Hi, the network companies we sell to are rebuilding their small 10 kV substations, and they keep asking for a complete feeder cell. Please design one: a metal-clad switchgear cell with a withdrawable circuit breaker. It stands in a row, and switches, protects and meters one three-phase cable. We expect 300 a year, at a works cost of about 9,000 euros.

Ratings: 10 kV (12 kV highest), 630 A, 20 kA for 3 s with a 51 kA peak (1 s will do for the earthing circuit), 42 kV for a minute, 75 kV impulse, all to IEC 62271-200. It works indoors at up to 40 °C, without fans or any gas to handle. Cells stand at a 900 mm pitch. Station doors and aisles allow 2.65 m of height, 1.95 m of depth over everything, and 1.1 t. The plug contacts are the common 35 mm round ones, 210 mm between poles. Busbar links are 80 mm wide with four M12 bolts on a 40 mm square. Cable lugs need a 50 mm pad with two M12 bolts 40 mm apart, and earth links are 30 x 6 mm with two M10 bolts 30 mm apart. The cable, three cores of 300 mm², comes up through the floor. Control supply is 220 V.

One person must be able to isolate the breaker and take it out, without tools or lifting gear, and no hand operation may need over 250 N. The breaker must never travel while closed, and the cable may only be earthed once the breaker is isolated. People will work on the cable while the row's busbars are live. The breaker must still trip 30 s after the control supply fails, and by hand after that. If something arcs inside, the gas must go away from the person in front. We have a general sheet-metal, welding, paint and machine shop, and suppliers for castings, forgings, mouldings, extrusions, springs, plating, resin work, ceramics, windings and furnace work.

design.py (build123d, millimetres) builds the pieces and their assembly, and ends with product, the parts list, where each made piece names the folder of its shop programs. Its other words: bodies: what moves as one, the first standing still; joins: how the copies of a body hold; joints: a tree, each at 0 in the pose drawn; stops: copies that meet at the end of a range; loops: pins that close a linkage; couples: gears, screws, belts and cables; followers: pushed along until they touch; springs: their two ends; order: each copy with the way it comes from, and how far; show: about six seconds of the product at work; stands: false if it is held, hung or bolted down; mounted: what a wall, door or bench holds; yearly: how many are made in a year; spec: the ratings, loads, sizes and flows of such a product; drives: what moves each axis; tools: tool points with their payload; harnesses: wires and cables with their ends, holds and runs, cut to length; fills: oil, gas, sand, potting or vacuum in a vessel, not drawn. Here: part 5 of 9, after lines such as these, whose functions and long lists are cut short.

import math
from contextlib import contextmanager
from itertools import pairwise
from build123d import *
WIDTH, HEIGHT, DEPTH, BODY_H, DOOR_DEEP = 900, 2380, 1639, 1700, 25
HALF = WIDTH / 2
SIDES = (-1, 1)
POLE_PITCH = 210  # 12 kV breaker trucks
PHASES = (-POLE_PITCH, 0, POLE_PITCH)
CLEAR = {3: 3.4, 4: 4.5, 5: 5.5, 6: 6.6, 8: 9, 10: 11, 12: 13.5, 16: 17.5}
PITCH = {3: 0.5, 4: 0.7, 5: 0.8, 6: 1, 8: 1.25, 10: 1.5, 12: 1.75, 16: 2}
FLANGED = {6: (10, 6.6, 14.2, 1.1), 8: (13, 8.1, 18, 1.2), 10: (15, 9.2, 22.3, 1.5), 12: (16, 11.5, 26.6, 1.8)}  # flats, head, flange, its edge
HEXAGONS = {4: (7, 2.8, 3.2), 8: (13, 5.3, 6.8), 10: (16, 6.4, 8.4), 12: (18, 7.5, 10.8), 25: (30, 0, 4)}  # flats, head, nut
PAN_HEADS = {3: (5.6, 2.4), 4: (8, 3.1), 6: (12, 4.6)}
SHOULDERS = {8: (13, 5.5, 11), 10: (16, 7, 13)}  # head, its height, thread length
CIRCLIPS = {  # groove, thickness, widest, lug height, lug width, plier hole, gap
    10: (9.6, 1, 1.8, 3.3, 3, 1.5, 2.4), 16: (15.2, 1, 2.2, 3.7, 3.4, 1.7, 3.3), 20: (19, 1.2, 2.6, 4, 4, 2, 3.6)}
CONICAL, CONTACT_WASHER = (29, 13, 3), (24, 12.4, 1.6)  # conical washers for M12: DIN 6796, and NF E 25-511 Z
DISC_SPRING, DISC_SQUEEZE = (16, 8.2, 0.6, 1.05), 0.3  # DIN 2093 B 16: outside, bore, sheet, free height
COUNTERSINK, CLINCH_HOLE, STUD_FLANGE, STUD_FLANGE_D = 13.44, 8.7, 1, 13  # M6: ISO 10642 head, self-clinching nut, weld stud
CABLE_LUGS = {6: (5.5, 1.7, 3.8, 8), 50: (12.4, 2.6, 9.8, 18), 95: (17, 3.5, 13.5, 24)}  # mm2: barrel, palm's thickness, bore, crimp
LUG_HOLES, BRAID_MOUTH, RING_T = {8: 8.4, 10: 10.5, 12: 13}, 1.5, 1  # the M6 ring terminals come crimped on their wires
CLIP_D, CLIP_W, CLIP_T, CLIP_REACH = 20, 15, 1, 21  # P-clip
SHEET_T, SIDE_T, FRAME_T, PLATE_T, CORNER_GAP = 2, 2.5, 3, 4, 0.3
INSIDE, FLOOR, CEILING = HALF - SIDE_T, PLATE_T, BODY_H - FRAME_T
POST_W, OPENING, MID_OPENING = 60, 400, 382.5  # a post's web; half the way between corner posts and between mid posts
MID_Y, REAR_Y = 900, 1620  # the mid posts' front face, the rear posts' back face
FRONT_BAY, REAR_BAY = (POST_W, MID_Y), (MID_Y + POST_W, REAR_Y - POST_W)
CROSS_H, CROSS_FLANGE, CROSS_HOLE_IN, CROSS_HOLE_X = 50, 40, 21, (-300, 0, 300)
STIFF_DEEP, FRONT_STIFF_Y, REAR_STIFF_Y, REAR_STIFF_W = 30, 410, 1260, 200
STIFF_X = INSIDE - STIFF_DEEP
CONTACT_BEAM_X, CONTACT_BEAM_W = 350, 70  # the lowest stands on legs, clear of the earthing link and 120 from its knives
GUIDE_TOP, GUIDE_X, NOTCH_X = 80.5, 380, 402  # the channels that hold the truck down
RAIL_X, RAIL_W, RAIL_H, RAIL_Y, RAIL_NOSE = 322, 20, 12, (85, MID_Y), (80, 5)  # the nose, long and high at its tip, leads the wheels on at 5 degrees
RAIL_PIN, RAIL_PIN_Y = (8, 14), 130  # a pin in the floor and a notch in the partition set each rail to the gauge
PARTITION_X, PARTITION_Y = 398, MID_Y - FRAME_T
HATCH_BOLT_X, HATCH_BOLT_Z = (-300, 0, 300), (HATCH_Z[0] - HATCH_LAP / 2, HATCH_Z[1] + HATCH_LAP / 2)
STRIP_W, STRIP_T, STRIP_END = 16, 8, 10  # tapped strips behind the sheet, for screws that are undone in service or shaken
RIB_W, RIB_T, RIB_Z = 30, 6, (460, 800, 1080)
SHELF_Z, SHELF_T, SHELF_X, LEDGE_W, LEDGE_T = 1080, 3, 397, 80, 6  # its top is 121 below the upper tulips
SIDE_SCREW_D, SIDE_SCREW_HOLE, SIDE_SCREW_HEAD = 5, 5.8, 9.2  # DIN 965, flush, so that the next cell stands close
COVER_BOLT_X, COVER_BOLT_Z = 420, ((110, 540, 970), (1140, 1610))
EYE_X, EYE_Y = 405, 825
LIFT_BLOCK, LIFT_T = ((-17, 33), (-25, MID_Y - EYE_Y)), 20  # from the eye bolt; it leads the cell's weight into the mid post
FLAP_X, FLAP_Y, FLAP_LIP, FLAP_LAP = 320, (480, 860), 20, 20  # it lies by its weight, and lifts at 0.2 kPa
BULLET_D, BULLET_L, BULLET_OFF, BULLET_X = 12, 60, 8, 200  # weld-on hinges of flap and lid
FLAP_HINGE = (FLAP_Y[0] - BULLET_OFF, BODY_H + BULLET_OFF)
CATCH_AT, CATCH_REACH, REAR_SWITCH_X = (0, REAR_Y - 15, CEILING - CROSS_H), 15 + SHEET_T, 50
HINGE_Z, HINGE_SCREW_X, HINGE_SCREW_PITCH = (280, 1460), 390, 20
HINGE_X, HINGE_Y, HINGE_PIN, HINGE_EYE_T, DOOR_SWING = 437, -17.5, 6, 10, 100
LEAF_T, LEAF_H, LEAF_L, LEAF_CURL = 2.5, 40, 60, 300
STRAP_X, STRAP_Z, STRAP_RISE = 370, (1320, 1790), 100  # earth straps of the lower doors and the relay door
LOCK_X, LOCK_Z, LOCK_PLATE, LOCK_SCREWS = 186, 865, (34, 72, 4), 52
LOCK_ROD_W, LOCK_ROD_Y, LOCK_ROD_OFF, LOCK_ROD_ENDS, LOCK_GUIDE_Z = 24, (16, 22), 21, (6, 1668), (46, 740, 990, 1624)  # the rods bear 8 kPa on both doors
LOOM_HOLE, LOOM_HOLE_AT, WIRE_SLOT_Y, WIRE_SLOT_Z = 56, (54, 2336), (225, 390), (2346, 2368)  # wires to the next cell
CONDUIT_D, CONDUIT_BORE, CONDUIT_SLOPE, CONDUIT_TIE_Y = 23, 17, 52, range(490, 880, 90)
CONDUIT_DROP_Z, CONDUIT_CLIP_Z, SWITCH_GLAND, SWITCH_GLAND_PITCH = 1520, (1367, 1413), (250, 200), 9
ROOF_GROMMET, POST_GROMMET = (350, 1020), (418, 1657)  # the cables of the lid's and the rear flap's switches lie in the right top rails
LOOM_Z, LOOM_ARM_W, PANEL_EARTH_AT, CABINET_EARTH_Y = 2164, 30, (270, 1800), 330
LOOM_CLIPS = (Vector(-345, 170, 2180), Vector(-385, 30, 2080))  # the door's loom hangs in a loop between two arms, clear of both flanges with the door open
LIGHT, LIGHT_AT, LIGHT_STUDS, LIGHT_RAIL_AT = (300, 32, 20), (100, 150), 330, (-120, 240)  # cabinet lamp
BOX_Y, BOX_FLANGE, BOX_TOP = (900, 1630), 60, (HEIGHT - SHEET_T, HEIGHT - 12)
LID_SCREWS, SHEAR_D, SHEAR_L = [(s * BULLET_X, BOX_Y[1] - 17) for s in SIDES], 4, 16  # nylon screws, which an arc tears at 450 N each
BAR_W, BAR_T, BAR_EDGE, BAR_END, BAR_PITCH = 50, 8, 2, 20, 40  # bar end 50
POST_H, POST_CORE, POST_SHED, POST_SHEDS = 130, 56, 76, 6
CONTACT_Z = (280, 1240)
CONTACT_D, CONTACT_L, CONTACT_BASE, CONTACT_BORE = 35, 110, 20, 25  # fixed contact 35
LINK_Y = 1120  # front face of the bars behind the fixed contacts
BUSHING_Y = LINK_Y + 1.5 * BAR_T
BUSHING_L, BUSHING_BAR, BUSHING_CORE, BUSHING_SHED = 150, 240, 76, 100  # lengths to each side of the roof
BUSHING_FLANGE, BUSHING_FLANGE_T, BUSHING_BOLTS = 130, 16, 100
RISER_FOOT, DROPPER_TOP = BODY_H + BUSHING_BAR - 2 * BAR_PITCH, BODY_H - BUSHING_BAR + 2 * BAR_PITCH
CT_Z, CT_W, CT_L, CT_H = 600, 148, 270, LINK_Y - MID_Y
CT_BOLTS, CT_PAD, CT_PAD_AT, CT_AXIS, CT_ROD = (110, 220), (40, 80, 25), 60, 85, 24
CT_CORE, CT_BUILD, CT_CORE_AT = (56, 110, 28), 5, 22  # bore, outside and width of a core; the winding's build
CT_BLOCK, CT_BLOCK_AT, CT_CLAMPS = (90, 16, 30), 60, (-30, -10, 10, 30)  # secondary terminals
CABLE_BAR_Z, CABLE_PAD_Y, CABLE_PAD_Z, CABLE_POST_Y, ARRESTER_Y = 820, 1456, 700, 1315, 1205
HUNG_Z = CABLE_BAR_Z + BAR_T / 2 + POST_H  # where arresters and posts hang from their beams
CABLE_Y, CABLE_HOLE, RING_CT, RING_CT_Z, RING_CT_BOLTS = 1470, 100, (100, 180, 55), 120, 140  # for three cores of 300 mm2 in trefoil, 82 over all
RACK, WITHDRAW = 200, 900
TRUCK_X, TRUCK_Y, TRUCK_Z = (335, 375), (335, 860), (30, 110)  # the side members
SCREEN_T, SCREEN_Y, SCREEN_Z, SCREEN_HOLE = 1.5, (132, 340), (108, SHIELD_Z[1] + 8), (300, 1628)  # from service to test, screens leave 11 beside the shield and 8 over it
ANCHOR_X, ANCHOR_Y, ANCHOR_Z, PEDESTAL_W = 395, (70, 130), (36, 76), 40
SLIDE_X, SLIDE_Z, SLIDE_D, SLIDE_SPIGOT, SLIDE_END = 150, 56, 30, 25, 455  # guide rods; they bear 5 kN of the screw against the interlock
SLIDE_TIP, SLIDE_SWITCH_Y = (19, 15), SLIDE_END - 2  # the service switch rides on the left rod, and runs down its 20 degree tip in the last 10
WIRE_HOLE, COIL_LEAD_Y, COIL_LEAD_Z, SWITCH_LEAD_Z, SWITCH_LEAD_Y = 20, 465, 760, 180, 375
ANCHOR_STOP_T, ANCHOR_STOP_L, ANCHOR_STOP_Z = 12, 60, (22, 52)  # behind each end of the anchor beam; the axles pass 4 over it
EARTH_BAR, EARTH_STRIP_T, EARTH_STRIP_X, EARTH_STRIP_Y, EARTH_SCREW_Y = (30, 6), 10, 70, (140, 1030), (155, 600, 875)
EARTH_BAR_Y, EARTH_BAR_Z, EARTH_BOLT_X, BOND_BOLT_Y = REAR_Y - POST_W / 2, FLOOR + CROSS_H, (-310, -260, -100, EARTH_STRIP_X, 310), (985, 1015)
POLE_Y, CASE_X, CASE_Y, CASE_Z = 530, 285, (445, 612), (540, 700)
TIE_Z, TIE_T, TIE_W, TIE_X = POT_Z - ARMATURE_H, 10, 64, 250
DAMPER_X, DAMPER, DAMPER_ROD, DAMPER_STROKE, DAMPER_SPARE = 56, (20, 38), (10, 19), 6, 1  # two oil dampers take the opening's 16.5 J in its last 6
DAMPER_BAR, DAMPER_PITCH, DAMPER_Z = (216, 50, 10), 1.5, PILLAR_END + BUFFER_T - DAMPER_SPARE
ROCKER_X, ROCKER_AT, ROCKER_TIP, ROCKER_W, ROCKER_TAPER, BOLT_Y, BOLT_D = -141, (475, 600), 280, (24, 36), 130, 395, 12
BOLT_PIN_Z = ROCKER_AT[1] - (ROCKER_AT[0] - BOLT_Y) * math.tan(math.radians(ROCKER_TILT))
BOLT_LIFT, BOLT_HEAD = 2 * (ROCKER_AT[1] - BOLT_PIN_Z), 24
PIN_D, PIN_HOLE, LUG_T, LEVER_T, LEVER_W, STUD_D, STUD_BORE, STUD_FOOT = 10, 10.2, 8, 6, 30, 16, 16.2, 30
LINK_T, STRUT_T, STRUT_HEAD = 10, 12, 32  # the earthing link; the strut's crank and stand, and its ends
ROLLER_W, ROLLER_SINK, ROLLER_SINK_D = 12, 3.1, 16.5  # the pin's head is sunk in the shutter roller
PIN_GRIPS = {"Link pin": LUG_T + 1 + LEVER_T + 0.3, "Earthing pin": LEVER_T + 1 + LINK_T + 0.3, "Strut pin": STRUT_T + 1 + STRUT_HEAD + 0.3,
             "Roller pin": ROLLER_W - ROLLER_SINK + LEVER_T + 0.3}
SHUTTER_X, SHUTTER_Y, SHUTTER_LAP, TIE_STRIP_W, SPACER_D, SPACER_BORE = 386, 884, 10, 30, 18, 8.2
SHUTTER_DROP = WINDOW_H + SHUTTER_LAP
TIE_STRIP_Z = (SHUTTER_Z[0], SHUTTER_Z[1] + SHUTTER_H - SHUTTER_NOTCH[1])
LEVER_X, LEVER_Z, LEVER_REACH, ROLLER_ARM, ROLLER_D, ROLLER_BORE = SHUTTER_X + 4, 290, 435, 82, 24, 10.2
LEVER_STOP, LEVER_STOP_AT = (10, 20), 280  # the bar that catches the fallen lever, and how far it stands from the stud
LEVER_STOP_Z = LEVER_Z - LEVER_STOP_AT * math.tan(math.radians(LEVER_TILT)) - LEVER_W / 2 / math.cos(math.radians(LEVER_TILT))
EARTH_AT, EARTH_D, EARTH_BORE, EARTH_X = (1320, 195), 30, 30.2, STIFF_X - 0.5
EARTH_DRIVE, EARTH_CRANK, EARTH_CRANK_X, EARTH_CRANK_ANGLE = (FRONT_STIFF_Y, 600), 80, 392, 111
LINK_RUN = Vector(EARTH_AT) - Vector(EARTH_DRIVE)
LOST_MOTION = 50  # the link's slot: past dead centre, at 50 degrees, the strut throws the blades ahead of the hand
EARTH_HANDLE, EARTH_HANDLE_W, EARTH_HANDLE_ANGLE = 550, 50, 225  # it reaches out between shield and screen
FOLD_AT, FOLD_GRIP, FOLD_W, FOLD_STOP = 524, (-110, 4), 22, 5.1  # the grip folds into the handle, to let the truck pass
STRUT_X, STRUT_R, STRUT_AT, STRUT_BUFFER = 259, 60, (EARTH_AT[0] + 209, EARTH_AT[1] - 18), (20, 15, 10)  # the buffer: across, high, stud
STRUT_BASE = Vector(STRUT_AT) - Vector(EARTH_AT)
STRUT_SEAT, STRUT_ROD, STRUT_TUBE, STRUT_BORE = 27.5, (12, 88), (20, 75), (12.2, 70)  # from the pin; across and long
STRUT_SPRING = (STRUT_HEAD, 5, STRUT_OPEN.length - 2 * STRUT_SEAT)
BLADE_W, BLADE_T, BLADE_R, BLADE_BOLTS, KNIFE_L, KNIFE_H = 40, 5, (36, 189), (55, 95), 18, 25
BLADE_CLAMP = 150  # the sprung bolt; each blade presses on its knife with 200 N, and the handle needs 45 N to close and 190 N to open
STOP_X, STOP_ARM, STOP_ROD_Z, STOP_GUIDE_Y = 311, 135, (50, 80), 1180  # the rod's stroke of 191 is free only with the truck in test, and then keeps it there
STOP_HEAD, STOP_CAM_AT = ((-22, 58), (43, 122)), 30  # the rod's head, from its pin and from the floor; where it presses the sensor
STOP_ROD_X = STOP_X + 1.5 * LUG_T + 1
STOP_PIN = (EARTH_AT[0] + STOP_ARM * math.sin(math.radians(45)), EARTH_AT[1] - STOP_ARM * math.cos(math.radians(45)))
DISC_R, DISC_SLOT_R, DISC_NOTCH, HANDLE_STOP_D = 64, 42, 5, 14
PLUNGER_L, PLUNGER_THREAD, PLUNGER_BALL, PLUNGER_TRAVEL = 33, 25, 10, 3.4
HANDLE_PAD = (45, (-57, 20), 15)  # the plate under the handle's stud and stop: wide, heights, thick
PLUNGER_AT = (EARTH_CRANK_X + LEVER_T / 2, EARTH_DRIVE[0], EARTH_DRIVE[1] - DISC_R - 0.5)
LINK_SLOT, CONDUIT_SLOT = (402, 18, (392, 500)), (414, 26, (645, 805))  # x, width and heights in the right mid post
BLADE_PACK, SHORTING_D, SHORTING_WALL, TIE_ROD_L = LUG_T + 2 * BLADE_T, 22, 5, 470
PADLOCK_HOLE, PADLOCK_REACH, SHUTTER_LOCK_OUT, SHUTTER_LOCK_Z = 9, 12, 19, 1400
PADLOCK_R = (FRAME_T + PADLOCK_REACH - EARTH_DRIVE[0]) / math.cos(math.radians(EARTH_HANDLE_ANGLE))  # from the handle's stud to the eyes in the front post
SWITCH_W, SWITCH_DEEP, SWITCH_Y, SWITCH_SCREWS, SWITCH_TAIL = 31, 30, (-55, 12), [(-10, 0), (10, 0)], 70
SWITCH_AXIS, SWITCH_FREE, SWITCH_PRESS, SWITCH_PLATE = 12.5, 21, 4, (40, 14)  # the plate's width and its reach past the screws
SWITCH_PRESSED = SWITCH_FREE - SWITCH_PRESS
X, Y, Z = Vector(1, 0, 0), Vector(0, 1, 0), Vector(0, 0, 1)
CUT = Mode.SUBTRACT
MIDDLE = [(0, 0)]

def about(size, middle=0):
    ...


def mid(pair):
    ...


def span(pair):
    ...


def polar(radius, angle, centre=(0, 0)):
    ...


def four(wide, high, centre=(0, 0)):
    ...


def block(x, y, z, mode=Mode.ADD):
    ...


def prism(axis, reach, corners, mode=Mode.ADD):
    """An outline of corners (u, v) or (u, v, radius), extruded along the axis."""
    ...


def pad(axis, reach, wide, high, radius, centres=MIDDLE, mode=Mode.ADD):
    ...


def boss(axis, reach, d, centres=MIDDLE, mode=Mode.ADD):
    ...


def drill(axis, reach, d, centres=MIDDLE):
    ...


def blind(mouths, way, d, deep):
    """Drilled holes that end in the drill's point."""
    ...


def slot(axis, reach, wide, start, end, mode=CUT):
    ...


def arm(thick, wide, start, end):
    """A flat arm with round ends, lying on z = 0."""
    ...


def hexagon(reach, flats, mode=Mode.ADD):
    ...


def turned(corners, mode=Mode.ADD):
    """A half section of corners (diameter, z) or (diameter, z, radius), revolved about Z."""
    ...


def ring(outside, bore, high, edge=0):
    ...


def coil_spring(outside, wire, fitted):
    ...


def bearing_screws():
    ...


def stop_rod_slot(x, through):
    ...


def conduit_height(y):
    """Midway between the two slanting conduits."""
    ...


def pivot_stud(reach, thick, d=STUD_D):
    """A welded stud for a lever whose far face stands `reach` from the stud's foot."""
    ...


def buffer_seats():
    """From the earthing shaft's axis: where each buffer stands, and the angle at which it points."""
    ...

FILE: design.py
def make_strut_stand():  # its origin is the earthing shaft's axis
    reach, eye, foot, edge, nose = STRUT_BASE.X, STRUT_BASE.Y, FLOOR - EARTH_AT[1], LEVER_W / 2, 32
    ridge = -(edge + STRUT_BUFFER[1]) / math.sin(math.radians(45))
    with BuildPart() as part:
        prism("Z", (0, STRUT_T), [(-nose, foot), (reach + 40, foot), (reach + edge, eye + edge, 12), (reach - edge, eye + edge, 12), (reach - edge, foot + 26, 20),
                                  (nose, foot + 26, 20), (nose, ridge - nose), (0, ridge, 8), (-nose, ridge - nose)])
        drill("Z", (0, STRUT_T), PIN_D, [(reach, eye)])
        with Locations(*[Plane((*at, STRUT_T / 2), z_dir=polar(1, angle)) for at, angle in buffer_seats()]):
            Hole(3, STRUT_BUFFER[2] + 5)
    return part.part


def strut_end(corners):
    """z = 0 is the pin; the corners lie beyond the spring's seat, and are measured from it."""
    turned([(0, -10), (STRUT_HEAD - 4, -10), (STRUT_HEAD, -8), (STRUT_HEAD, STRUT_SEAT), *[(d, STRUT_SEAT + z) for d, z in corners]])
    drill("X", about(STRUT_HEAD), PIN_HOLE)


def make_strut_rod():
    (d, long), spigot = STRUT_ROD, STRUT_TUBE[0]
    with BuildPart() as part:
        strut_end([(spigot, 0), (spigot, 6), (d, 10), (d, long - 1), (d - 2, long), (0, long)])
    return part.part


def make_strut_tube():
    d, long = STRUT_TUBE
    with BuildPart() as part:
        strut_end([(d, 0), (d, long - 3), (d - 3, long), (0, long)])
        blind([(0, 0, STRUT_SEAT + long)], -Z, *STRUT_BORE)
    return part.part


def make_strut_spring():  # 430 N open, 1080 N at dead centre, 640 N earthed; it throws the blades in with 13 J, at 4 m/s
    return coil_spring(*STRUT_SPRING)


def make_strut_buffer():
    d, high, stud_l = STRUT_BUFFER
    with BuildPart() as part:
        turned([(0, 0), (d, 0), (d, high, 2), (0, high)])
        shank(6, stud_l)
    return part.part


def make_earthing_blade():
    with BuildPart() as part:
        pad("Z", (0, BLADE_T), span(BLADE_R), BLADE_W, 12, [(mid(BLADE_R), 0)])
        drill("Z", (0, BLADE_T), CLEAR[10], [(r, 0) for r in BLADE_BOLTS])
        drill("Z", (0, BLADE_T), CLEAR[8], [(BLADE_CLAMP, 0)])
    return part.part


def make_shorting_tube():  # the copper bridge from blade to blade
    return ring(SHORTING_D, SHORTING_D - 2 * SHORTING_WALL, POLE_PITCH - BLADE_PACK)


def make_earthing_link():  # the slot's near end pushes the blades home, its far end draws them back past dead centre
    near, far = (LINK_RUN.length, 0), (LINK_RUN.length + LOST_MOTION, 0)
    with BuildPart() as part:
        arm(LINK_T, LEVER_W, (0, 0), far)
        drill("Z", (0, LINK_T), PIN_HOLE)
        slot("Z", (0, LINK_T), PIN_HOLE, near, far)
    return part.part


def make_earthing_handle():  # x runs along the lever
    through, down = (0, LEVER_T), 270 - EARTH_HANDLE_ANGLE
    with BuildPart() as part:
        boss("Z", through, 2 * DISC_R)
        crank = polar(EARTH_CRANK, EARTH_CRANK_ANGLE - EARTH_HANDLE_ANGLE)
        arm(LEVER_T, BLADE_W, (0, 0), crank)
        arm(LEVER_T, EARTH_HANDLE_W, (0, 0), (EARTH_HANDLE, 0))
        drill("Z", through, STUD_BORE)
        drill("Z", through, PIN_D, [crank])
        drill("Z", through, PADLOCK_HOLE, [(PADLOCK_R, 0)])
        block((FOLD_AT + FOLD_GRIP[0] - 1, FOLD_AT + FOLD_STOP), about(FOLD_W + 0.6), through, CUT)
        drill("Y", about(EARTH_HANDLE_W), 3, [(FOLD_AT, LEVER_T / 2)])
        for angle in (down, down + 90):  # the plunger's notches: open and earthed
            root = polar(DISC_R - DISC_NOTCH, angle)
            prism("Z", through, [(*root, 1), *[polar(2 * DISC_NOTCH, angle + 45 * s, root) for s in SIDES]], CUT)
        with BuildSketch():
            SlotArc(CenterArc((0, 0), DISC_SLOT_R, down, 90, mode=Mode.PRIVATE), HANDLE_STOP_D + 0.2)
        extrude(amount=LEVER_T, mode=CUT)
    return part.part


def make_earthing_grip():  # y is its pin
    with BuildPart() as part:
        pad("Z", about(LEVER_T), span(FOLD_GRIP), FOLD_W, 2, [(mid(FOLD_GRIP), 0)])
        drill("Z", about(LEVER_T), 12, [(FOLD_GRIP[0] + FOLD_W / 2, 0)])  # for a fingertip
        drill("Y", about(FOLD_W), 3)
    return part.part


def make_handle_plate():
    wide, heights, thick = HANDLE_PAD
    with BuildPart() as part:
        block(about(wide), heights, (0, thick))
        drill("Z", (0, thick), HANDLE_STOP_D, [(0, -DISC_SLOT_R)])
    return part.part


def make_handle_stud():
    return pivot_stud(STIFF_X - HANDLE_PAD[2] - EARTH_CRANK_X, LEVER_T)


def make_handle_stop():
    with BuildPart() as part:
        boss("Z", (0, STIFF_X - EARTH_CRANK_X), HANDLE_STOP_D)
    return part.part


def make_plunger_block():
    with BuildPart() as part:
        block((-14, STIFF_X - PLUNGER_AT[0]), about(30), (0, PLUNGER_THREAD))
        drill("Z", (0, PLUNGER_THREAD), 16)
    return part.part


def make_plunger_body():  # ball plunger M16; z = 0 is its nose
    with BuildPart() as part:
        boss("Z", (-PLUNGER_L, 0), 16)
        chamfer(part.edges().filter_by(GeomType.CIRCLE), 1.3)
        drill("Z", (-20, 0), PLUNGER_BALL + 0.1)
        hexagon((-PLUNGER_L, 6.4 - PLUNGER_L), 8, CUT)
    return part.part


def make_plunger_pin():
    with BuildPart() as part:
        with Locations((0, 0, PLUNGER_TRAVEL - PLUNGER_BALL / 2)):
            Sphere(PLUNGER_BALL / 2)
    return part.part


def make_stop_rod():  # x = 0 is its pin; earthed, the lever stands square to the slot, so that the truck cannot push it back
    tip, dip = TRUCK_Y[1] + 3 - round(STOP_PIN[0]), STOP_PIN[1] - EARTH_AT[1] + STOP_ARM + 1
    (low, high), ((front, back), (foot, top)) = STOP_ROD_Z, STOP_HEAD
    with BuildPart() as part:
        prism("Z", (0, LUG_T), [(tip, low, 2), (0, low, 10), (STOP_CAM_AT, foot, 10), (back, foot, 5), (back, top - 6, 2), (STOP_CAM_AT + 10, top, 10), (front, top, 5), (front, high, 5), (tip, high, 2)])
        slot("Z", (0, LUG_T), PIN_HOLE, (-1, STOP_PIN[1] + 1), (dip, STOP_PIN[1] - dip))
    return part.part


def make_stop_rod_guide():  # open on the side where the lever lies
    with BuildPart() as part:
        prism("Z", (0, LEVER_T), [(-34, FLOOR), (26, FLOOR), (26, STOP_ROD_Z[1] + 12, 6), (-LUG_T / 2, STOP_ROD_Z[1] + 12, 6), (-LUG_T / 2, FLOOR + 40), (-34, FLOOR + 10)])
        stop_rod_slot(0, (0, LEVER_T))
    return part.part


# ---------------------------------------------------------------- Standard parts
def shank(d, long, top=0):
    turned([(0, -long), (d - 1, -long), (d, 0.5 - long), (d, top), (0, top)])


def flange_head(d, high):
    flats, _, flange, edge = FLANGED[d]
    hexagon((0, high), flats)
    turned([(0, 0), (flange, 0), (flange, edge), (0, edge)])


def flange_bolt(d, long):  # DIN 6921
    with BuildPart() as part:
        flange_head(d, FLANGED[d][1])
        shank(d, long)
    return part.part


def flange_nut(d):  # DIN 6923
    with BuildPart() as part:
        flange_head(d, d)
        drill("Z", (0, d), d)
    return part.part


def hex_bolt(d, long):  # ISO 4017
    with BuildPart() as part:
        hexagon((0, HEXAGONS[d][1]), HEXAGONS[d][0])
        shank(d, long)
    return part.part


def nut(d):  # ISO 4032
    with BuildPart() as part:
        hexagon((0, HEXAGONS[d][2]), HEXAGONS[d][0])
        drill("Z", (0, HEXAGONS[d][2]), d)
    return part.part


def lock_nut():  # ISO 7040 M8
    with BuildPart() as part:
        hexagon((0, HEXAGONS[8][2]), HEXAGONS[8][0])
        turned([(0, 0), (12.2, 0), (12.2, 9.2, 0.9), (0, 9.2)])
        drill("Z", (0, 9.2), 8)
    return part.part


def disc_spring():
    outside, bore, thick, high = DISC_SPRING
    with BuildPart() as part:
        turned([(outside, 0), (outside, thick), (bore, high), (bore, high - thick)])
    return part.part


def pan_screw(d, long):  # ISO 7045
    head, high = PAN_HEADS[d]
    with BuildPart() as part:
        turned([(0, 0), (head, 0), (head, high, 0.55 * high), (0, high)])
        shank(d, long)
        for sizes in ((d, d / 5), (d / 5, d)):
            block(about(sizes[0]), about(sizes[1]), (high / 2, high), CUT)
    return part.part


def socket_screw(d, long, head, high, edge, key):  # ISO 4762
    with BuildPart() as part:
        turned([(0, 0), (head, 0), (head, high, edge), (0, high)])
        shank(d, long)
        hexagon((0.4 * high, high), key, CUT)
    return part.part


def countersunk_screw(long):  # ISO 10642 M6
    with BuildPart() as part:
        turned([(0, 0), (COUNTERSINK, 0), (6, -3.72), (0, -3.72)])
        shank(6, long)
        hexagon((-2.5, 0), 4, CUT)
    return part.part


def make_side_screw():  # DIN 965 M5 x 8
    d, head = SIDE_SCREW_D, SIDE_SCREW_HEAD
    with BuildPart() as part:
        turned([(0, 0), (head, 0), (d, (d - head) / 2), (0, (d - head) / 2)])
        shank(d, 8)
        for sizes in ((d, d / 5), (d / 5, d)):
            block(about(sizes[0]), about(sizes[1]), (-1.5, 0), CUT)
    return part.part


def shoulder_screw(d, long):  # ISO 7379; the shoulder seats on z = 0
    head, high, thread = SHOULDERS[d]
    with BuildPart() as part:
        turned([(0, 0), (d, 0), (d, long), (head, long), (head, long + high, 0.6), (0, long + high)])
        shank(d - 2, thread)
        hexagon((long + high / 2, long + high), d / 2, CUT)
    return part.part


def stud(d, long):
    with BuildPart() as part:
        shank(d, long)
    return part.part


def dowel(d, long):
    with BuildPart() as part:
        boss("Z", (0, long), d)
        chamfer(part.edges().filter_by(GeomType.CIRCLE), 0.6)
    return part.part


def circlip_groove(d, start):
    groove, thick = CIRCLIPS[d][:2]
    turned([(groove, start), (d + 1, start), (d + 1, start + thick + 0.1), (groove, start + thick + 0.1)], CUT)


def circlip(d):  # DIN 471
    groove, thick, widest, high, wide, hole, gap = CIRCLIPS[d]
    inner, eye = groove / 2, (gap + wide) / 2
    with BuildPart() as part:
        with BuildSketch() as flat:
            with Locations((0, 0.2 * widest)):
                Circle(inner + 0.8 * widest)
            with Locations(*[(s * eye, -0.6 * inner) for s in SIDES]):
                Rectangle(wide, inner + high, align=(Align.CENTER, Align.MAX))
            Circle(inner + high, mode=Mode.INTERSECT)
            Circle(inner, mode=CUT)
            Rectangle(gap, inner + 2 * high, align=(Align.CENTER, Align.MAX), mode=CUT)
            fillet(flat.vertices(), 0.15 * widest)
            with Locations(*[(s * eye, -math.sqrt((inner + high - hole) ** 2 - eye ** 2)) for s in SIDES]):
                Circle(hole / 2, mode=CUT)
        extrude(amount=thick)
    return part.part


# ---------------------------------------------------------------- Assembly
# fit() gives each copy its place, its body and its step, in the order of assembly.
PLACES, BODIES, JOINS, ORDER, FASTENERS, STAGES = {}, {"frame": []}, [], [], {}, {}
BENCHES = [ORDER]


def aim(point, up, along=None):
    """A place whose z points `up` and whose x points `along`."""
    return Location(Plane(point, x_dir=along if along is not None else Y if abs(up.X) > 0.5 else X, z_dir=up))


def facing(y, x=0, z=0):
    return aim((x, y, z), -Y)


def sideways(x, at, angle=0):
    return aim((x, *at), X) * Rot(0, 0, angle)


def on_door(at, out=0):
    return facing(-DOOR_DEEP - out, *at)


def coming(way, travel, then):
    """The way in, told from the place outward; `then` are further straight moves."""
    if then:
        return {"path": [list(move) for move in (way * travel, *then)]}
    return {"from": list(way), "travel": travel} if way is not None else {}


def copies(piece, places, on="frame"):
    there = PLACES.setdefault(piece, [])
    places = places if isinstance(places, list) else [places]
    names = [f"{piece}-{len(there) + k + 1}" for k in range(len(places))]
    there += places
    BODIES.setdefault(on, []).extend(names)
    return names


def step(names, way=None, travel=60, then=(), **how):
    BENCHES[-1].append({"put": list(names), **coming(way, travel, then), **how})


def stage(name):
    """Wires are laid or connected at this point of the order."""
    STAGES[name] = BENCHES[-1][-1]["put"][0]


def join(kind, names, others):
    """Copy by copy, or each with the one other."""
    JOINS.extend([name, others[k * len(others) // len(names)], kind] for k, name in enumerate(names))


def fit(piece, places, way=None, travel=60, on="frame", how=None, then=(), **joined):
    names = copies(piece, places, on)
    step(names, way, travel, then, **how or {})
    for kind, others in joined.items():
        join(kind, names, others)
    return names


@contextmanager
def bench(name, way=None, travel=60, **how):
    """What is fitted inside is built aside, and then goes in as one."""
    BENCHES.append([])
    yield
    steps = BENCHES.pop()
    BENCHES[-1].append({"group": name, "steps": steps})
    step(["@" + name], way, travel, **how)


def thread(male, d, start, end, pitch=None, centres=MIDDLE):
    return [{"male": male, "d": d, "pitch": pitch or PITCH[d], "from": [*c, start], "to": [*c, end]} for c in centres]


def bought(name, material, finish, grams, threads=(), **more):
    return {"bought": name, "material": material, "finish": finish, "grams": grams, **({"threads": list(threads)} if threads else {}), **more}


def fastener(kind, d, long=0):
    size = f"M{d}x{long}" if long else f"M{d}"
    if kind in ("Flange bolt", "Serrated bolt"):
        entry = bought(f"{'serrated ' * (kind == 'Serrated bolt')}hex flange bolt M{d} x {long}, class 8.8, zinc plated, DIN 6921", "steel, class 8.8", "zinc steel", round(0.0062 * d * d * (long + 2.9 * d), 1), thread(True, d, 0, -long))
    elif kind == "Flange nut":
        entry = bought(f"serrated flange nut M{d}, class 8, zinc plated, DIN 6923", "steel, class 8", "zinc steel", round(0.015 * d ** 3, 1), thread(False, d, 0, d))
    else:
        norm = {"Bolt": "ISO4017", "Nut": "ISO4032", "Lock nut": "ISO7040", "Pan screw": "ISO7045", "Cap screw": "ISO4762", "Countersunk screw": "ISO10642"}[kind]
        entry = {"bought": f"{norm} {size}"}
    FASTENERS[f"{kind} {size}"] = entry
    return f"{kind} {size}"


def screw(kind, d, long, seats, way, on="frame", grip=0, then=(), nuts_then=()):
    """Screws whose heads bear on the seats from `way`; with a grip, nuts behind it. Plain M12 bolts, which join the bars, have conical washers."""
    sprung = (kind, d) == ("Bolt", 12)

    def seated(piece, points, side, travel, further):
        if sprung:
            fit("Conical washer", [aim(p, side) for p in points], side, travel + CONICAL[2], on, then=further)
        return fit(piece, [aim(p + side * CONICAL[2] * sprung, side) for p in points], side, travel, on, then=further)

    seats = [Vector(p) for p in seats]
    names = seated(fastener(kind, d, long), seats, way, long + 2, then)
    if grip:
        seated(fastener("Flange nut" if d in FLANGED and not sprung else "Nut", d), [p - way * grip for p in seats], -way, long - grip + 2, nuts_then)
    return names


def cast(piece, place, inserts, on="frame"):
    names = fit(piece, place, X, 200, on)
    join("overmould", inserts, names)
    return names

def fit_posts(feet, way, on="frame", then=()):
    """Post insulators that stand along `way` on 4 mm steel, each bolted from behind."""
    feet = [Vector(p) for p in feet]
    for foot in feet:
        with bench(f"post insulator {len(PLACES.get('Post insulator', [])) + 1}", way, 30):
            cast("Post insulator", aim(foot, way), fit("Insert M12", [aim(foot, -way), aim(foot + way * POST_H, way)], on=on), on)
    screw("Flange bolt", 12, 25, [foot - way * PLATE_T for foot in feet], -way, on, then=then)


def fit_pin(eye, x, at, way, on, then=(), piece="Link pin"):
    """A link pin that is pressed into the copy `eye` along `way` until its head bears at x, and its circlip."""
    head = Vector(x, *at)
    pin = fit(piece, aim(head, way), -way, max(20, PIN_GRIPS[piece] + 2.7) + ROLLER_SINK * (piece == "Roller pin"), on, then=then, press=[eye])
    fit("Circlip 10", aim(head + way * (PIN_GRIPS[piece] + 0.05), way), way, 4, on, then=then, snap=pin)


# Each switch: its body, where the pressed plunger ends, the way it points, the way its lid looks, and what presses it.
SWITCHES = {
    "earthing switch sensor": ("frame", Vector(STOP_ROD_X, STOP_PIN[0] + STOP_CAM_AT, STOP_HEAD[1][1]), -Z, -X, "Stop rod-1"),
    "lid switch": ("frame", Vector(ROOF_GROMMET[0], BOX_Y[0] + BOX_FLANGE / 2 + SWITCH_AXIS, BOX_TOP[0]), Z, Y, "Box lid-1"),
    "flap switch": ("frame", Vector(SWITCH_GLAND[0], FLAP_Y[0] + FLAP_LAP + SWITCH_AXIS, BODY_H), Z, Y, "Relief flap-1"),
    "door switch": ("frame", Vector(300, SHEET_T - DOOR_DEEP, CEILING - CROSS_H - PLATE_T - SWITCH_AXIS), -Y, -Z, "Right door-1"),
    "rear flap switch": ("frame", Vector(REAR_SWITCH_X, REAR_Y + SHEET_T, CATCH_AT[2] - SWITCH_AXIS), Y, -Z, "Rear flap-1"),
    "test switch": ("truck", Vector(0, ANCHOR_Y[1] + RACK, TRUCK_Z[1] + SWITCH_AXIS), -Y, Z, "Screw pedestal-1"),
    "service switch": ("truck", Vector(SLIDE_D / 2 - SLIDE_X, SLIDE_SWITCH_Y, SLIDE_Z), -X, Z, "Guide rod-1"),
    "breaker switch": ("truck", Vector(122, POLE_Y, TIE_Z), -Z, -X, "Tie beam-1"),
    "open switch": ("truck", Vector(-SLIDE_X, BOLT_Y, BOLT_PIN_Z + BOLT_HEAD + BOLT_LIFT), -Z, -X, "Interlock bolt-1"),
}
FREE_SWITCHES = ("test switch", "service switch", "open switch")  # in service, with the breaker closed, the others are pressed
# A clamp is named "Q2:4": unit, copy and number; odd numbers lie on top, from the left. The terminals X are counted way by way through their blocks.
# The actuator module A1 has its clamps in one row below. A relay K has its coil on 2 and 4, and common, make and break on 1, 3, 5 and 6, 8, 7.
RAIL_UNITS = {"Q": "Miniature breaker", "F": "Protection relay", "G": "Power supply", "K": "Auxiliary relay", "B": "Thermostat"}
# Studs for the earth straps, on the fixed side and on the door; x points the way the wire leaves.
STRAPS = {door: (aim((s * wall, y, z + STRAP_RISE), -X * s, -Z), aim((s * STRAP_X, SHEET_T - DOOR_DEEP, z), Y, -Z)) for door, s, wall, y, z in (
    ("left door", -1, INSIDE - FRAME_T, POST_W / 2, STRAP_Z[0]), ("right door", 1, INSIDE - FRAME_T, POST_W / 2, STRAP_Z[0]), ("relay door", -1, HALF - SHEET_T, POST_W, STRAP_Z[1]))}
# The same for the shutters, the relief flap and the busbar box's lid
LID_STRAPS = {
    "shutters": (aim((FRAME_T - INSIDE, 700, CEILING - POST_W / 2), X, Y), aim((-335, SHUTTER_Y, TIE_STRIP_Z[1] + 20), -Y, -Z)),
    "flap": (aim((FRAME_T - INSIDE, FLAP_Y[0] - 20, CEILING - POST_W / 2), X, Y), aim((-180, FLAP_Y[0] + 50, BODY_H), -Z, -X.rotate(Axis.Z, 30))),
    "lid": (aim((-45, BOX_Y[0] + SIDE_T, HEIGHT - 80), Y), aim((-45, BOX_Y[0] + 85, BOX_TOP[0]), -Z))}
PANEL_EARTH = aim((HALF - SHEET_T, *PANEL_EARTH_AT), -X, Y)
CABINET_EARTH = aim((HALF - SHEET_T, CABINET_EARTH_Y, STRAP_Z[1]), -X, -Z)
EARTH_BAR_LUGS = [aim((x, EARTH_BAR_Y, EARTH_BAR_Z + EARTH_BAR[1]), Z, X.rotate(Axis.Z, turn)) for x, turn in zip((*EARTH_BOLT_X[:2], EARTH_BOLT_X[-1]), (-90, -90, -30))]
BRAID_LUGS = (aim((PHASES[0] - BLADE_PACK / 2, EARTH_AT[0], EARTH_AT[1] - BLADE_BOLTS[0]), -X, Y.rotate(Axis.X, 30)), EARTH_BAR_LUGS[1])
ARRESTER_LUGS = (aim((PHASES[0], ARRESTER_Y, HUNG_Z + PLATE_T + EARTH_BAR[1]), Z, -X), EARTH_BAR_LUGS[0])
# Studs for the clips; x points to the bundle.
CONDUIT_CLIPS = [aim((STIFF_X, FRONT_STIFF_Y, z), -X, Z.rotate(Axis.X, -CONDUIT_SLOPE) * -s) * Pos(-CLIP_REACH, 0) for s, z in zip(SIDES, CONDUIT_CLIP_Z)]
PANEL_CLIP, DOOR_CLIP = (aim(at, up, along) * Pos(-CLIP_REACH, 0, -CLIP_T - CLIP_D / 2) for at, up, along in zip(LOOM_CLIPS, (-Y, -X), (X, Y)))
LIGHT_PLACE = aim((*LIGHT_AT, HEIGHT - SHEET_T), -Z)
LIGHT_STUD_PLACES = [LIGHT_PLACE * Pos(x, 0) for x in about(LIGHT_STUDS)]
# The earthing switch's pins as it stands open: the link's, and the strut's.
LINK_PINS = [polar(EARTH_CRANK, EARTH_CRANK_ANGLE, centre) for centre in (EARTH_DRIVE, EARTH_AT)]
STRUT_PINS = [Vector(STRUT_X + STRUT_T + 1 + STRUT_HEAD / 2, *at) for at in (polar(STRUT_R, 45, EARTH_AT), STRUT_AT)]
STRUT_WAY = (STRUT_PINS[1] - STRUT_PINS[0]).normalized()
FOLD_PLACE = sideways(EARTH_CRANK_X + LEVER_T / 2, EARTH_DRIVE, EARTH_HANDLE_ANGLE) * Pos(FOLD_AT, 0)
SHEAR_SCREWS = {f"lid screw {k}": (*at, HEIGHT) for k, at in enumerate(LID_SCREWS, 1)}
DAMPERS = {side + " damper": Vector(s * DAMPER_X, POLE_Y, DAMPER_Z) for s, side in zip(SIDES, ("left", "right"))}


def switch_place(name):
    _, tip, way, up, _ = SWITCHES[name]
    return aim(tip - way * SWITCH_PRESSED - up * SWITCH_AXIS, up, way.cross(up))


def fit_switch(name, then=()):
    (on, tip, way, up, _), place = SWITCHES[name], switch_place(name)
    step(copies("Switch body", place, on) + copies("Switch plunger", aim(tip + way * SWITCH_PRESS * (name in FREE_SWITCHES), -way), name), up, 40, then)
    screw("Cap screw", 4, 35, [(place * Pos(*p, SWITCH_DEEP)).position for p in SWITCH_SCREWS], up, on, then=then)


def weld_studs(places, sheet, on="frame", then=()):
    for place in places:
        fit("Weld stud", place, place.z_axis.direction, on=on, then=then, weld=sheet)


def fit_stud_nuts(places, thick=RING_T, on="frame", then=()):
    return [fit(fastener("Flange nut", 6), place * Pos(0, 0, STUD_FLANGE + thick), place.z_axis.direction, on=on, then=then)[0] for place in places]


def fit_strap(on, thens=((), ())):
    """The strap's rings go on both studs, and then the nuts."""
    stage(on + " strap")
    for place, body, then in zip((STRAPS | LID_STRAPS)[on], ("frame", on), thens):
        fit_stud_nuts([place], on=body, then=then)


def fit_lid_strap(on, fixed, moving, then=()):
    for place, sheet, body in zip(LID_STRAPS[on], (fixed, moving), ("frame", on)):
        weld_studs([place], sheet, body, then)
    fit_strap(on, [then] * 2)


def fit_loom_clip(place, on="frame", then=()):
    up = place.z_axis.direction
    fit("Cable clip", place, up, 15, on, then=then)
    fit(fastener("Flange bolt", 6, 10), place * Pos(0, 0, 2 * CLIP_T), up, 32, on, then=then)


def by_loom_hole(start):
    """A way out of the relay cabinet even with its door shut: back from the door, up, and through the left side."""
    y, z = LOOM_HOLE_AT
    return [(2 * y - start.Y) * Y, (z - start.Z) * Z, -y * Y, -HALF / 2 * X]


def fit_grommet(face, way, wall, sheet, on):
    """Pushed along `way` into the hole whose mouth is `face`."""
    fit(f"Grommet {WIRE_HOLE}x{wall}", aim(face, -way), -way, 12, on, snap=sheet)


def fit_side_sheet(piece, s, thick):
    with bench(piece.lower(), X * s):
        sheet = fit(piece, sideways(left_face(s, INSIDE, thick), (0, 0)))
        fit("Side screen", aim((s * OPENING, mid((POST_W + 1, SCREEN_Y[1])), 0), -X * s, Z), -X * s, weld=sheet)
    return sheet


def weld_frame():
    def on_walls(y, z, along, x=INSIDE, out=1):
        return [aim((s * x, y, z), X * s * out, along) for s in SIDES]

    top, rear, beam_y = CEILING - POST_W / 2, REAR_Y - POST_W / 2, LINK_Y + BAR_T + POST_H
    floor = fit("Floor", Pos())
    for piece in ("Running rail", "Rail nose"):
        fit(piece, [Pos(s * RAIL_X, RAIL_Y[0], FLOOR) for s in SIDES], Z, weld=floor)
    fit("Spring pin 8x14", [Pos(s * RAIL_X, RAIL_PIN_Y, 0) for s in SIDES], Z, press=["Running rail-1", "Running rail-2"])
    fit("Lock keeper", Pos(LOCK_X - LOCK_ROD_OFF, mid(LOCK_ROD_Y), FLOOR), Z, weld=floor)
    fit("Stop rod guide", facing(STOP_GUIDE_Y, STOP_ROD_X), Z, weld=floor)
    fit("Ring CT stand", Pos(0, CABLE_Y, RING_CT_Z), Z, weld=floor)
    fit("Switch stand", switch_place("earthing switch sensor"), Z, weld=floor)
    fit("Strut stand", sideways(STRUT_X, EARTH_AT), Z, weld=floor)
    fronts = fit("Front post", on_walls(POST_W / 2, 0, Z), Z, weld=floor)
    for door, front in zip(("left door", "right door"), fronts):
        weld_studs(STRAPS[door][:1], [front])
    mids = [fit(piece, place, Z, weld=floor)[0] for piece, place in zip(("Left mid post", "Right mid post"), on_walls(MID_Y + POST_W / 2, 0, Z))]
    rears = fit("Rear post", on_walls(rear, 0, Z), Z, weld=floor)
    fit("Cover strip", [aim((s * COVER_BOLT_X, REAR_Y - FRAME_T, 0), Y, Z) for s in SIDES], Z, BODY_H, weld=rears)
    for piece, inner, y, pair in (("Mid post plate", MID_OPENING, MID_Y + POST_W / 2, mids), ("Rear post plate", OPENING, REAR_Y - (POST_W + STRIP_T) / 2, rears)):
        for s, upright_post in zip(SIDES, pair):
            fit(piece, Pos(s * mid((inner, INSIDE - FRAME_T)), y, SHELF_Z), -X * s, 80, weld=[upright_post])
    guides = fit("Truck guide", on_walls(0, (FLOOR + GUIDE_TOP) / 2, Y), Z, weld=floor)
    for s, guide in zip(SIDES, guides):
        fit("Anchor stop", sideways(left_face(s, ANCHOR_X - ANCHOR_STOP_T, ANCHOR_STOP_T), (0, 0)), -X * s, 30, then=[100 * Z], weld=[guide])
    partition = fit("Partition", facing(PARTITION_Y), Z)
    join("weld", mids, partition)
    fit("Partition rib", [Pos(0, MID_Y, z) for z in RIB_Z], Y, 80, weld=partition)
    fit("Hatch strip", [facing(MID_Y, 0, z) for z in HATCH_BOLT_Z], Y, 80, weld=partition)
    fit("Shutter hasp", sideways(-SHUTTER_X - LEVER_T - 2, (SHUTTER_Y - SHUTTER_LOCK_OUT, SHUTTER_LOCK_Z - SHUTTER_DROP)), -Y, weld=partition)
    legs = fit("Beam leg", [Pos(s * (CONTACT_BEAM_X + LUG_T / 2), beam_y, 0) for s in SIDES], Z, weld=floor)
    join("weld", legs, fit("Contact beam", facing(beam_y, 0, CONTACT_Z[0]), Y))
    sills = fit("Rear bay rail", on_walls(mid(REAR_BAY), FLOOR + POST_W / 2, Y), Z, weld=floor)
    front_stiffeners = fit("Front stiffener", on_walls(FRONT_STIFF_Y, 0, Z, STIFF_X, -1), Z, weld=guides)
    rear_stiffeners = []
    for s, side, sill in zip(SIDES, ("left", "right"), sills):
        with bench(side + " rear stiffener", Z):
            rear_stiffeners += fit("Rear stiffener", aim((s * STIFF_X, REAR_STIFF_Y, 0), -X * s, Z), weld=[sill])
            fit("Clinch nut", [aim((s * (STIFF_X + FRAME_T), *p), X * s) for p in bearing_screws()], X * s, press=rear_stiffeners[-1:])
    top_screen = fit("Top screen", aim((0, 0, SCREEN_Z[1]), -Z, -X), Z, 140)
    front_rails = [fit("Top rail", place, X * s, 80, weld=[front])[0] for s, place, front in zip(SIDES, on_walls(0, top, Y), fronts)]
    join("weld", front_rails, top_screen)
    weld_studs(LID_STRAPS["shutters"][:1], front_rails[:1])
    rear_rails = fit("Rear bay rail", on_walls(mid(REAR_BAY), top, Y), Z, 80, weld=rears)
    for rails, stiffeners in ((front_rails, front_stiffeners), (rear_rails, rear_stiffeners)):
        join("weld", rails, mids)
        join("weld", rails, stiffeners)
    for s, rail, post in zip(SIDES, front_rails, mids):
        join("weld", fit("Lifting block", aim((s * EYE_X, EYE_Y, CEILING - FRAME_T - LIFT_T / 2), Z * s, X * s), -Y, 10, then=[-80 * s * X], weld=[rail]), [post])
    head = fit("Head rail", facing(0, 0, CEILING - CROSS_H / 2), -Y)
    crosses = fit("Rear sill", aim((0, REAR_Y, FLOOR + CROSS_H / 2), Y, -X), Y)
    for piece, z in (("Cross rail", SHELF_Z), ("Rear head rail", CEILING)):
        crosses += fit(piece, aim((0, REAR_Y, z - CROSS_H / 2), Y, -X), Y)
    beams = fit("Insulator beam", facing(beam_y, 0, CONTACT_Z[1]), -Y, 150)
    beams += fit("Insulator beam", [aim((0, y, HUNG_Z), -Z) for y in (ARRESTER_Y, CABLE_POST_Y)], -Y, 200)
    for members, ends in ((head, fronts), (crosses, rears), (beams, rear_stiffeners)):
        for end in ends:
            join("weld", members, [end])
    for k, s in enumerate(SIDES):
        fit("Shelf ledge", aim((s * INSIDE, mid(REAR_BAY), SHELF_Z), Z, X * s), -X * s, 100, then=[30 * Z], weld=[rear_stiffeners[k]])
        fit("Lever stud", aim((s * STIFF_X, FRONT_STIFF_Y, LEVER_Z), -X * s), -X * s, weld=[front_stiffeners[k]])
        fit("Lever stop", aim((s * (LEVER_X + LEVER_T / 2), FRONT_STIFF_Y + LEVER_STOP_AT, LEVER_STOP_Z), -Z, Y), Z, weld=[guides[k]])
        eyes = [aim((s * HINGE_X, HINGE_Y, v), -Z * s, -X * s) for z in HINGE_Z for v in (z - (LEAF_H + HINGE_EYE_T) / 2, z + (LEAF_H + HINGE_EYE_T) / 2 + 0.6)]
        fit("Hinge eye", eyes, -Y, weld=[fronts[k]])
    plate = fit("Handle plate", sideways(STIFF_X - HANDLE_PAD[2], EARTH_DRIVE), -X, weld=front_stiffeners[1:])
    for piece, x, drop in (("Handle stud", STIFF_X - HANDLE_PAD[2], 0), ("Handle stop", STIFF_X, DISC_SLOT_R)):
        fit(piece, aim((x, EARTH_DRIVE[0], EARTH_DRIVE[1] - drop), -X), -X, weld=plate)
    fit("Plunger block", Pos(PLUNGER_AT) * Pos(0, 0, -PLUNGER_THREAD - 2), -X, weld=front_stiffeners[1:])
    fit("Padlock eye", [sideways(OPENING, polar(PADLOCK_R, EARTH_HANDLE_ANGLE - turn, EARTH_DRIVE), 180) for turn in (0, 90)], -X, weld=fronts[1:])
    weld_studs(CONDUIT_CLIPS, front_stiffeners[1:])
    under_conduits = conduit_height(MID_Y) - CONDUIT_D - CONDUIT_D / 2 / math.cos(math.radians(CONDUIT_SLOPE))
    fit("Conduit stay", Pos(CONDUIT_SLOT[0] - CONDUIT_D / 2, MID_Y, under_conduits) * Rot(-CONDUIT_SLOPE, 0, 0), X, weld=front_stiffeners[1:] + mids[1:])
    roof = fit("Roof", Pos(0, 0, CEILING), Z)
    join("weld", front_rails + rear_rails + head + top_screen, roof)
    fit("Switch plate", switch_place("flap switch"), -Z, weld=roof)
    fit("Switch plate", switch_place("door switch"), -Z, weld=head)
    side = fit_side_sheet("Left side sheet", -1, SHEET_T)
    join("weld", [fronts[0], mids[0], rears[0], front_stiffeners[0], rear_stiffeners[0]], side)
    sockets = fit_bullet_hinges(FLAP_HINGE, -Z, Y, roof, "flap")
    flap = fit("Relief flap", aim((0, FLAP_Y[0], BODY_H), -Z, -X), Z, on="flap")
    join("weld", sockets, flap)
    fit_lid_strap("flap", front_rails[:1], flap, [-200 * Z])
    fit_grommet((SCREEN_HOLE[0], SCREEN_Y[0], SCREEN_HOLE[1]), Y, SCREEN_T, top_screen, "frame")
    fit_grommet((*ROOF_GROMMET, BODY_H), -Z, FRAME_T, roof, "frame")
    for y, way in ((MID_Y, Y), (REAR_BAY[0], -Y)):
        fit_grommet((POST_GROMMET[0], y, POST_GROMMET[1]), way, FRAME_T, mids[1:], "frame")


def fit_bullet_hinges(at, to_fixed, to_moving, fixed, on):
    sockets = []
    for s in SIDES:
        pin = copies("Bullet hinge pin", aim((s * BULLET_X, *at), X * s, to_fixed))
        sockets += copies("Bullet hinge socket", aim((s * BULLET_X, *at), X * s, to_moving), on)
        step(pin + sockets[-1:], -to_fixed, 30)
        join("weld", pin, fixed)
    return sockets


def fit_transformer(x):
    at = aim((x, MID_Y, CT_Z), Y, -X)
    with bench(f"current transformer {PHASES.index(x) + 1}", Y, 40):
        primary = fit("CT primary", at * aim((0, 0, CT_AXIS), Y))
        rings = [at * aim((0, s * CT_CORE_AT - CT_CORE[2] / 2, CT_AXIS), Y) for s in SIDES]
        with bench(f"wound cores {PHASES.index(x) + 1}", Z, 130):
            cores = fit("CT core", rings)
            windings = fit("CT winding", rings, how={"in_place": "wound"}, glue=cores)
        legs = [fit("CT leg", at * Rot(0, 0, 90 - 90 * s), Z * s, 30, solder=primary)[0] for s in SIDES]  # silver brazed
        terminals = fit("CT terminal", [at * Rot(0, 0, 90 - 90 * s) for s in SIDES], Y, 30, solder=legs)
        feet = fit("Insert M10", [at * aim((*p, 0), -Z) for p in four(*CT_BOLTS)], -Y, 30)
        body = cast("CT body", at, primary + cores + windings + legs + terminals + feet)
        fit("CT terminal block", at * aim((0, CT_L / 2, CT_BLOCK_AT), Y), Z, 30, glue=body)
    screw("Flange bolt", 10, 20, [(u, PARTITION_Y, z) for u, z in four(*CT_BOLTS, (x, CT_Z))], -Y)


def bolt_laps(y, z, long, way, grip=0, on="frame", phases=PHASES, **ways):
    screw("Bolt", 12, long, [(x, y, v) for x in phases for v in about(BAR_PITCH, z)], way, on, grip, **ways)


def fit_main_circuit():
    back = LINK_Y + BAR_T
    for x in PHASES:
        fit_transformer(x)
        with bench(f"bushing {PHASES.index(x) + 1}", Z, BUSHING_BAR + 20):
            cast("Bushing", Pos(x, BUSHING_Y, BODY_H), fit("Bushing bar", Pos(x, BUSHING_Y, BODY_H)))
    screw("Flange bolt", 8, 30, [(*p, BODY_H + BUSHING_FLANGE_T) for x in PHASES for p in four(BUSHING_BOLTS, BUSHING_BOLTS, (x, BUSHING_Y))], Z, grip=BUSHING_FLANGE_T + FRAME_T, nuts_then=[-200 * Z])
    fit_posts([(x, back + POST_H, z) for z in CONTACT_Z for x in PHASES], -Y)
    fit("Surge arrester", [aim((x, ARRESTER_Y, HUNG_Z), -Z) for x in PHASES], -Z, 30)
    fit("Arrester strip", Pos(0, ARRESTER_Y, HUNG_Z + PLATE_T), Z)
    fit("Cable lug M12", ARRESTER_LUGS[0], Z, 160)
    screw("Bolt", 12, 30, [(x, ARRESTER_Y, ARRESTER_LUGS[0].position.Z + under) for x, under in zip(PHASES, (CABLE_LUGS[50][1], 0, 0))], Z, then=[130 * Z])
    fit_posts([(x, CABLE_POST_Y, HUNG_Z) for x in PHASES], -Z, then=[35 * Z])
    fit("Dropper", [Pos(x, 0, 0) for x in PHASES], -Y)
    bolt_laps(LINK_Y, DROPPER_TOP - BAR_PITCH, 40, -Y, 2 * BAR_T)
    for x in PHASES:
        with bench(f"lower link {PHASES.index(x) + 1}", X, POLE_PITCH / 2, then=[160 * Z]):
            link = fit("Lower link", Pos(x, 0, 0))
            fit("Earthing knife", Pos(x, back, EARTH_AT[1]), Y, solder=link)  # silver brazed
    fit("Cable bar", [Pos(x, 0, 0) for x in PHASES], X, POLE_PITCH / 2)
    for s in SIDES:
        bolt_laps(back, CT_Z + s * CT_PAD_AT, 25, Y)
    for kind, y in (("Bolt", ARRESTER_Y), ("Flange bolt", CABLE_POST_Y)):
        screw(kind, 12, 30, [(x, y, CABLE_BAR_Z - BAR_T / 2) for x in PHASES], -Z, then=[-130 * Z, 100 * X])
    fit("Fixed contact", [facing(LINK_Y, x, z) for z in CONTACT_Z for x in PHASES], -Y)
    for piece, under in (("Contact washer", 0), (fastener("Cap screw", 12, 50), CONTACT_WASHER[2])):
        fit(piece, [facing(LINK_Y - CONTACT_BASE - under, x, z) for z in CONTACT_Z for x in PHASES], -Y, 150)
    fit("Cable seal", Pos(0, CABLE_Y, FLOOR), how={"path": [[0, 0, 10], [0, -130, 0]]}, glue=["Floor-1"])
    fit("Earth fault CT", Pos(0, CABLE_Y, RING_CT_Z), Z)
    screw("Flange bolt", 8, 16, [(x, CABLE_Y, RING_CT_Z - FRAME_T) for x in about(RING_CT_BOLTS)], -Z)
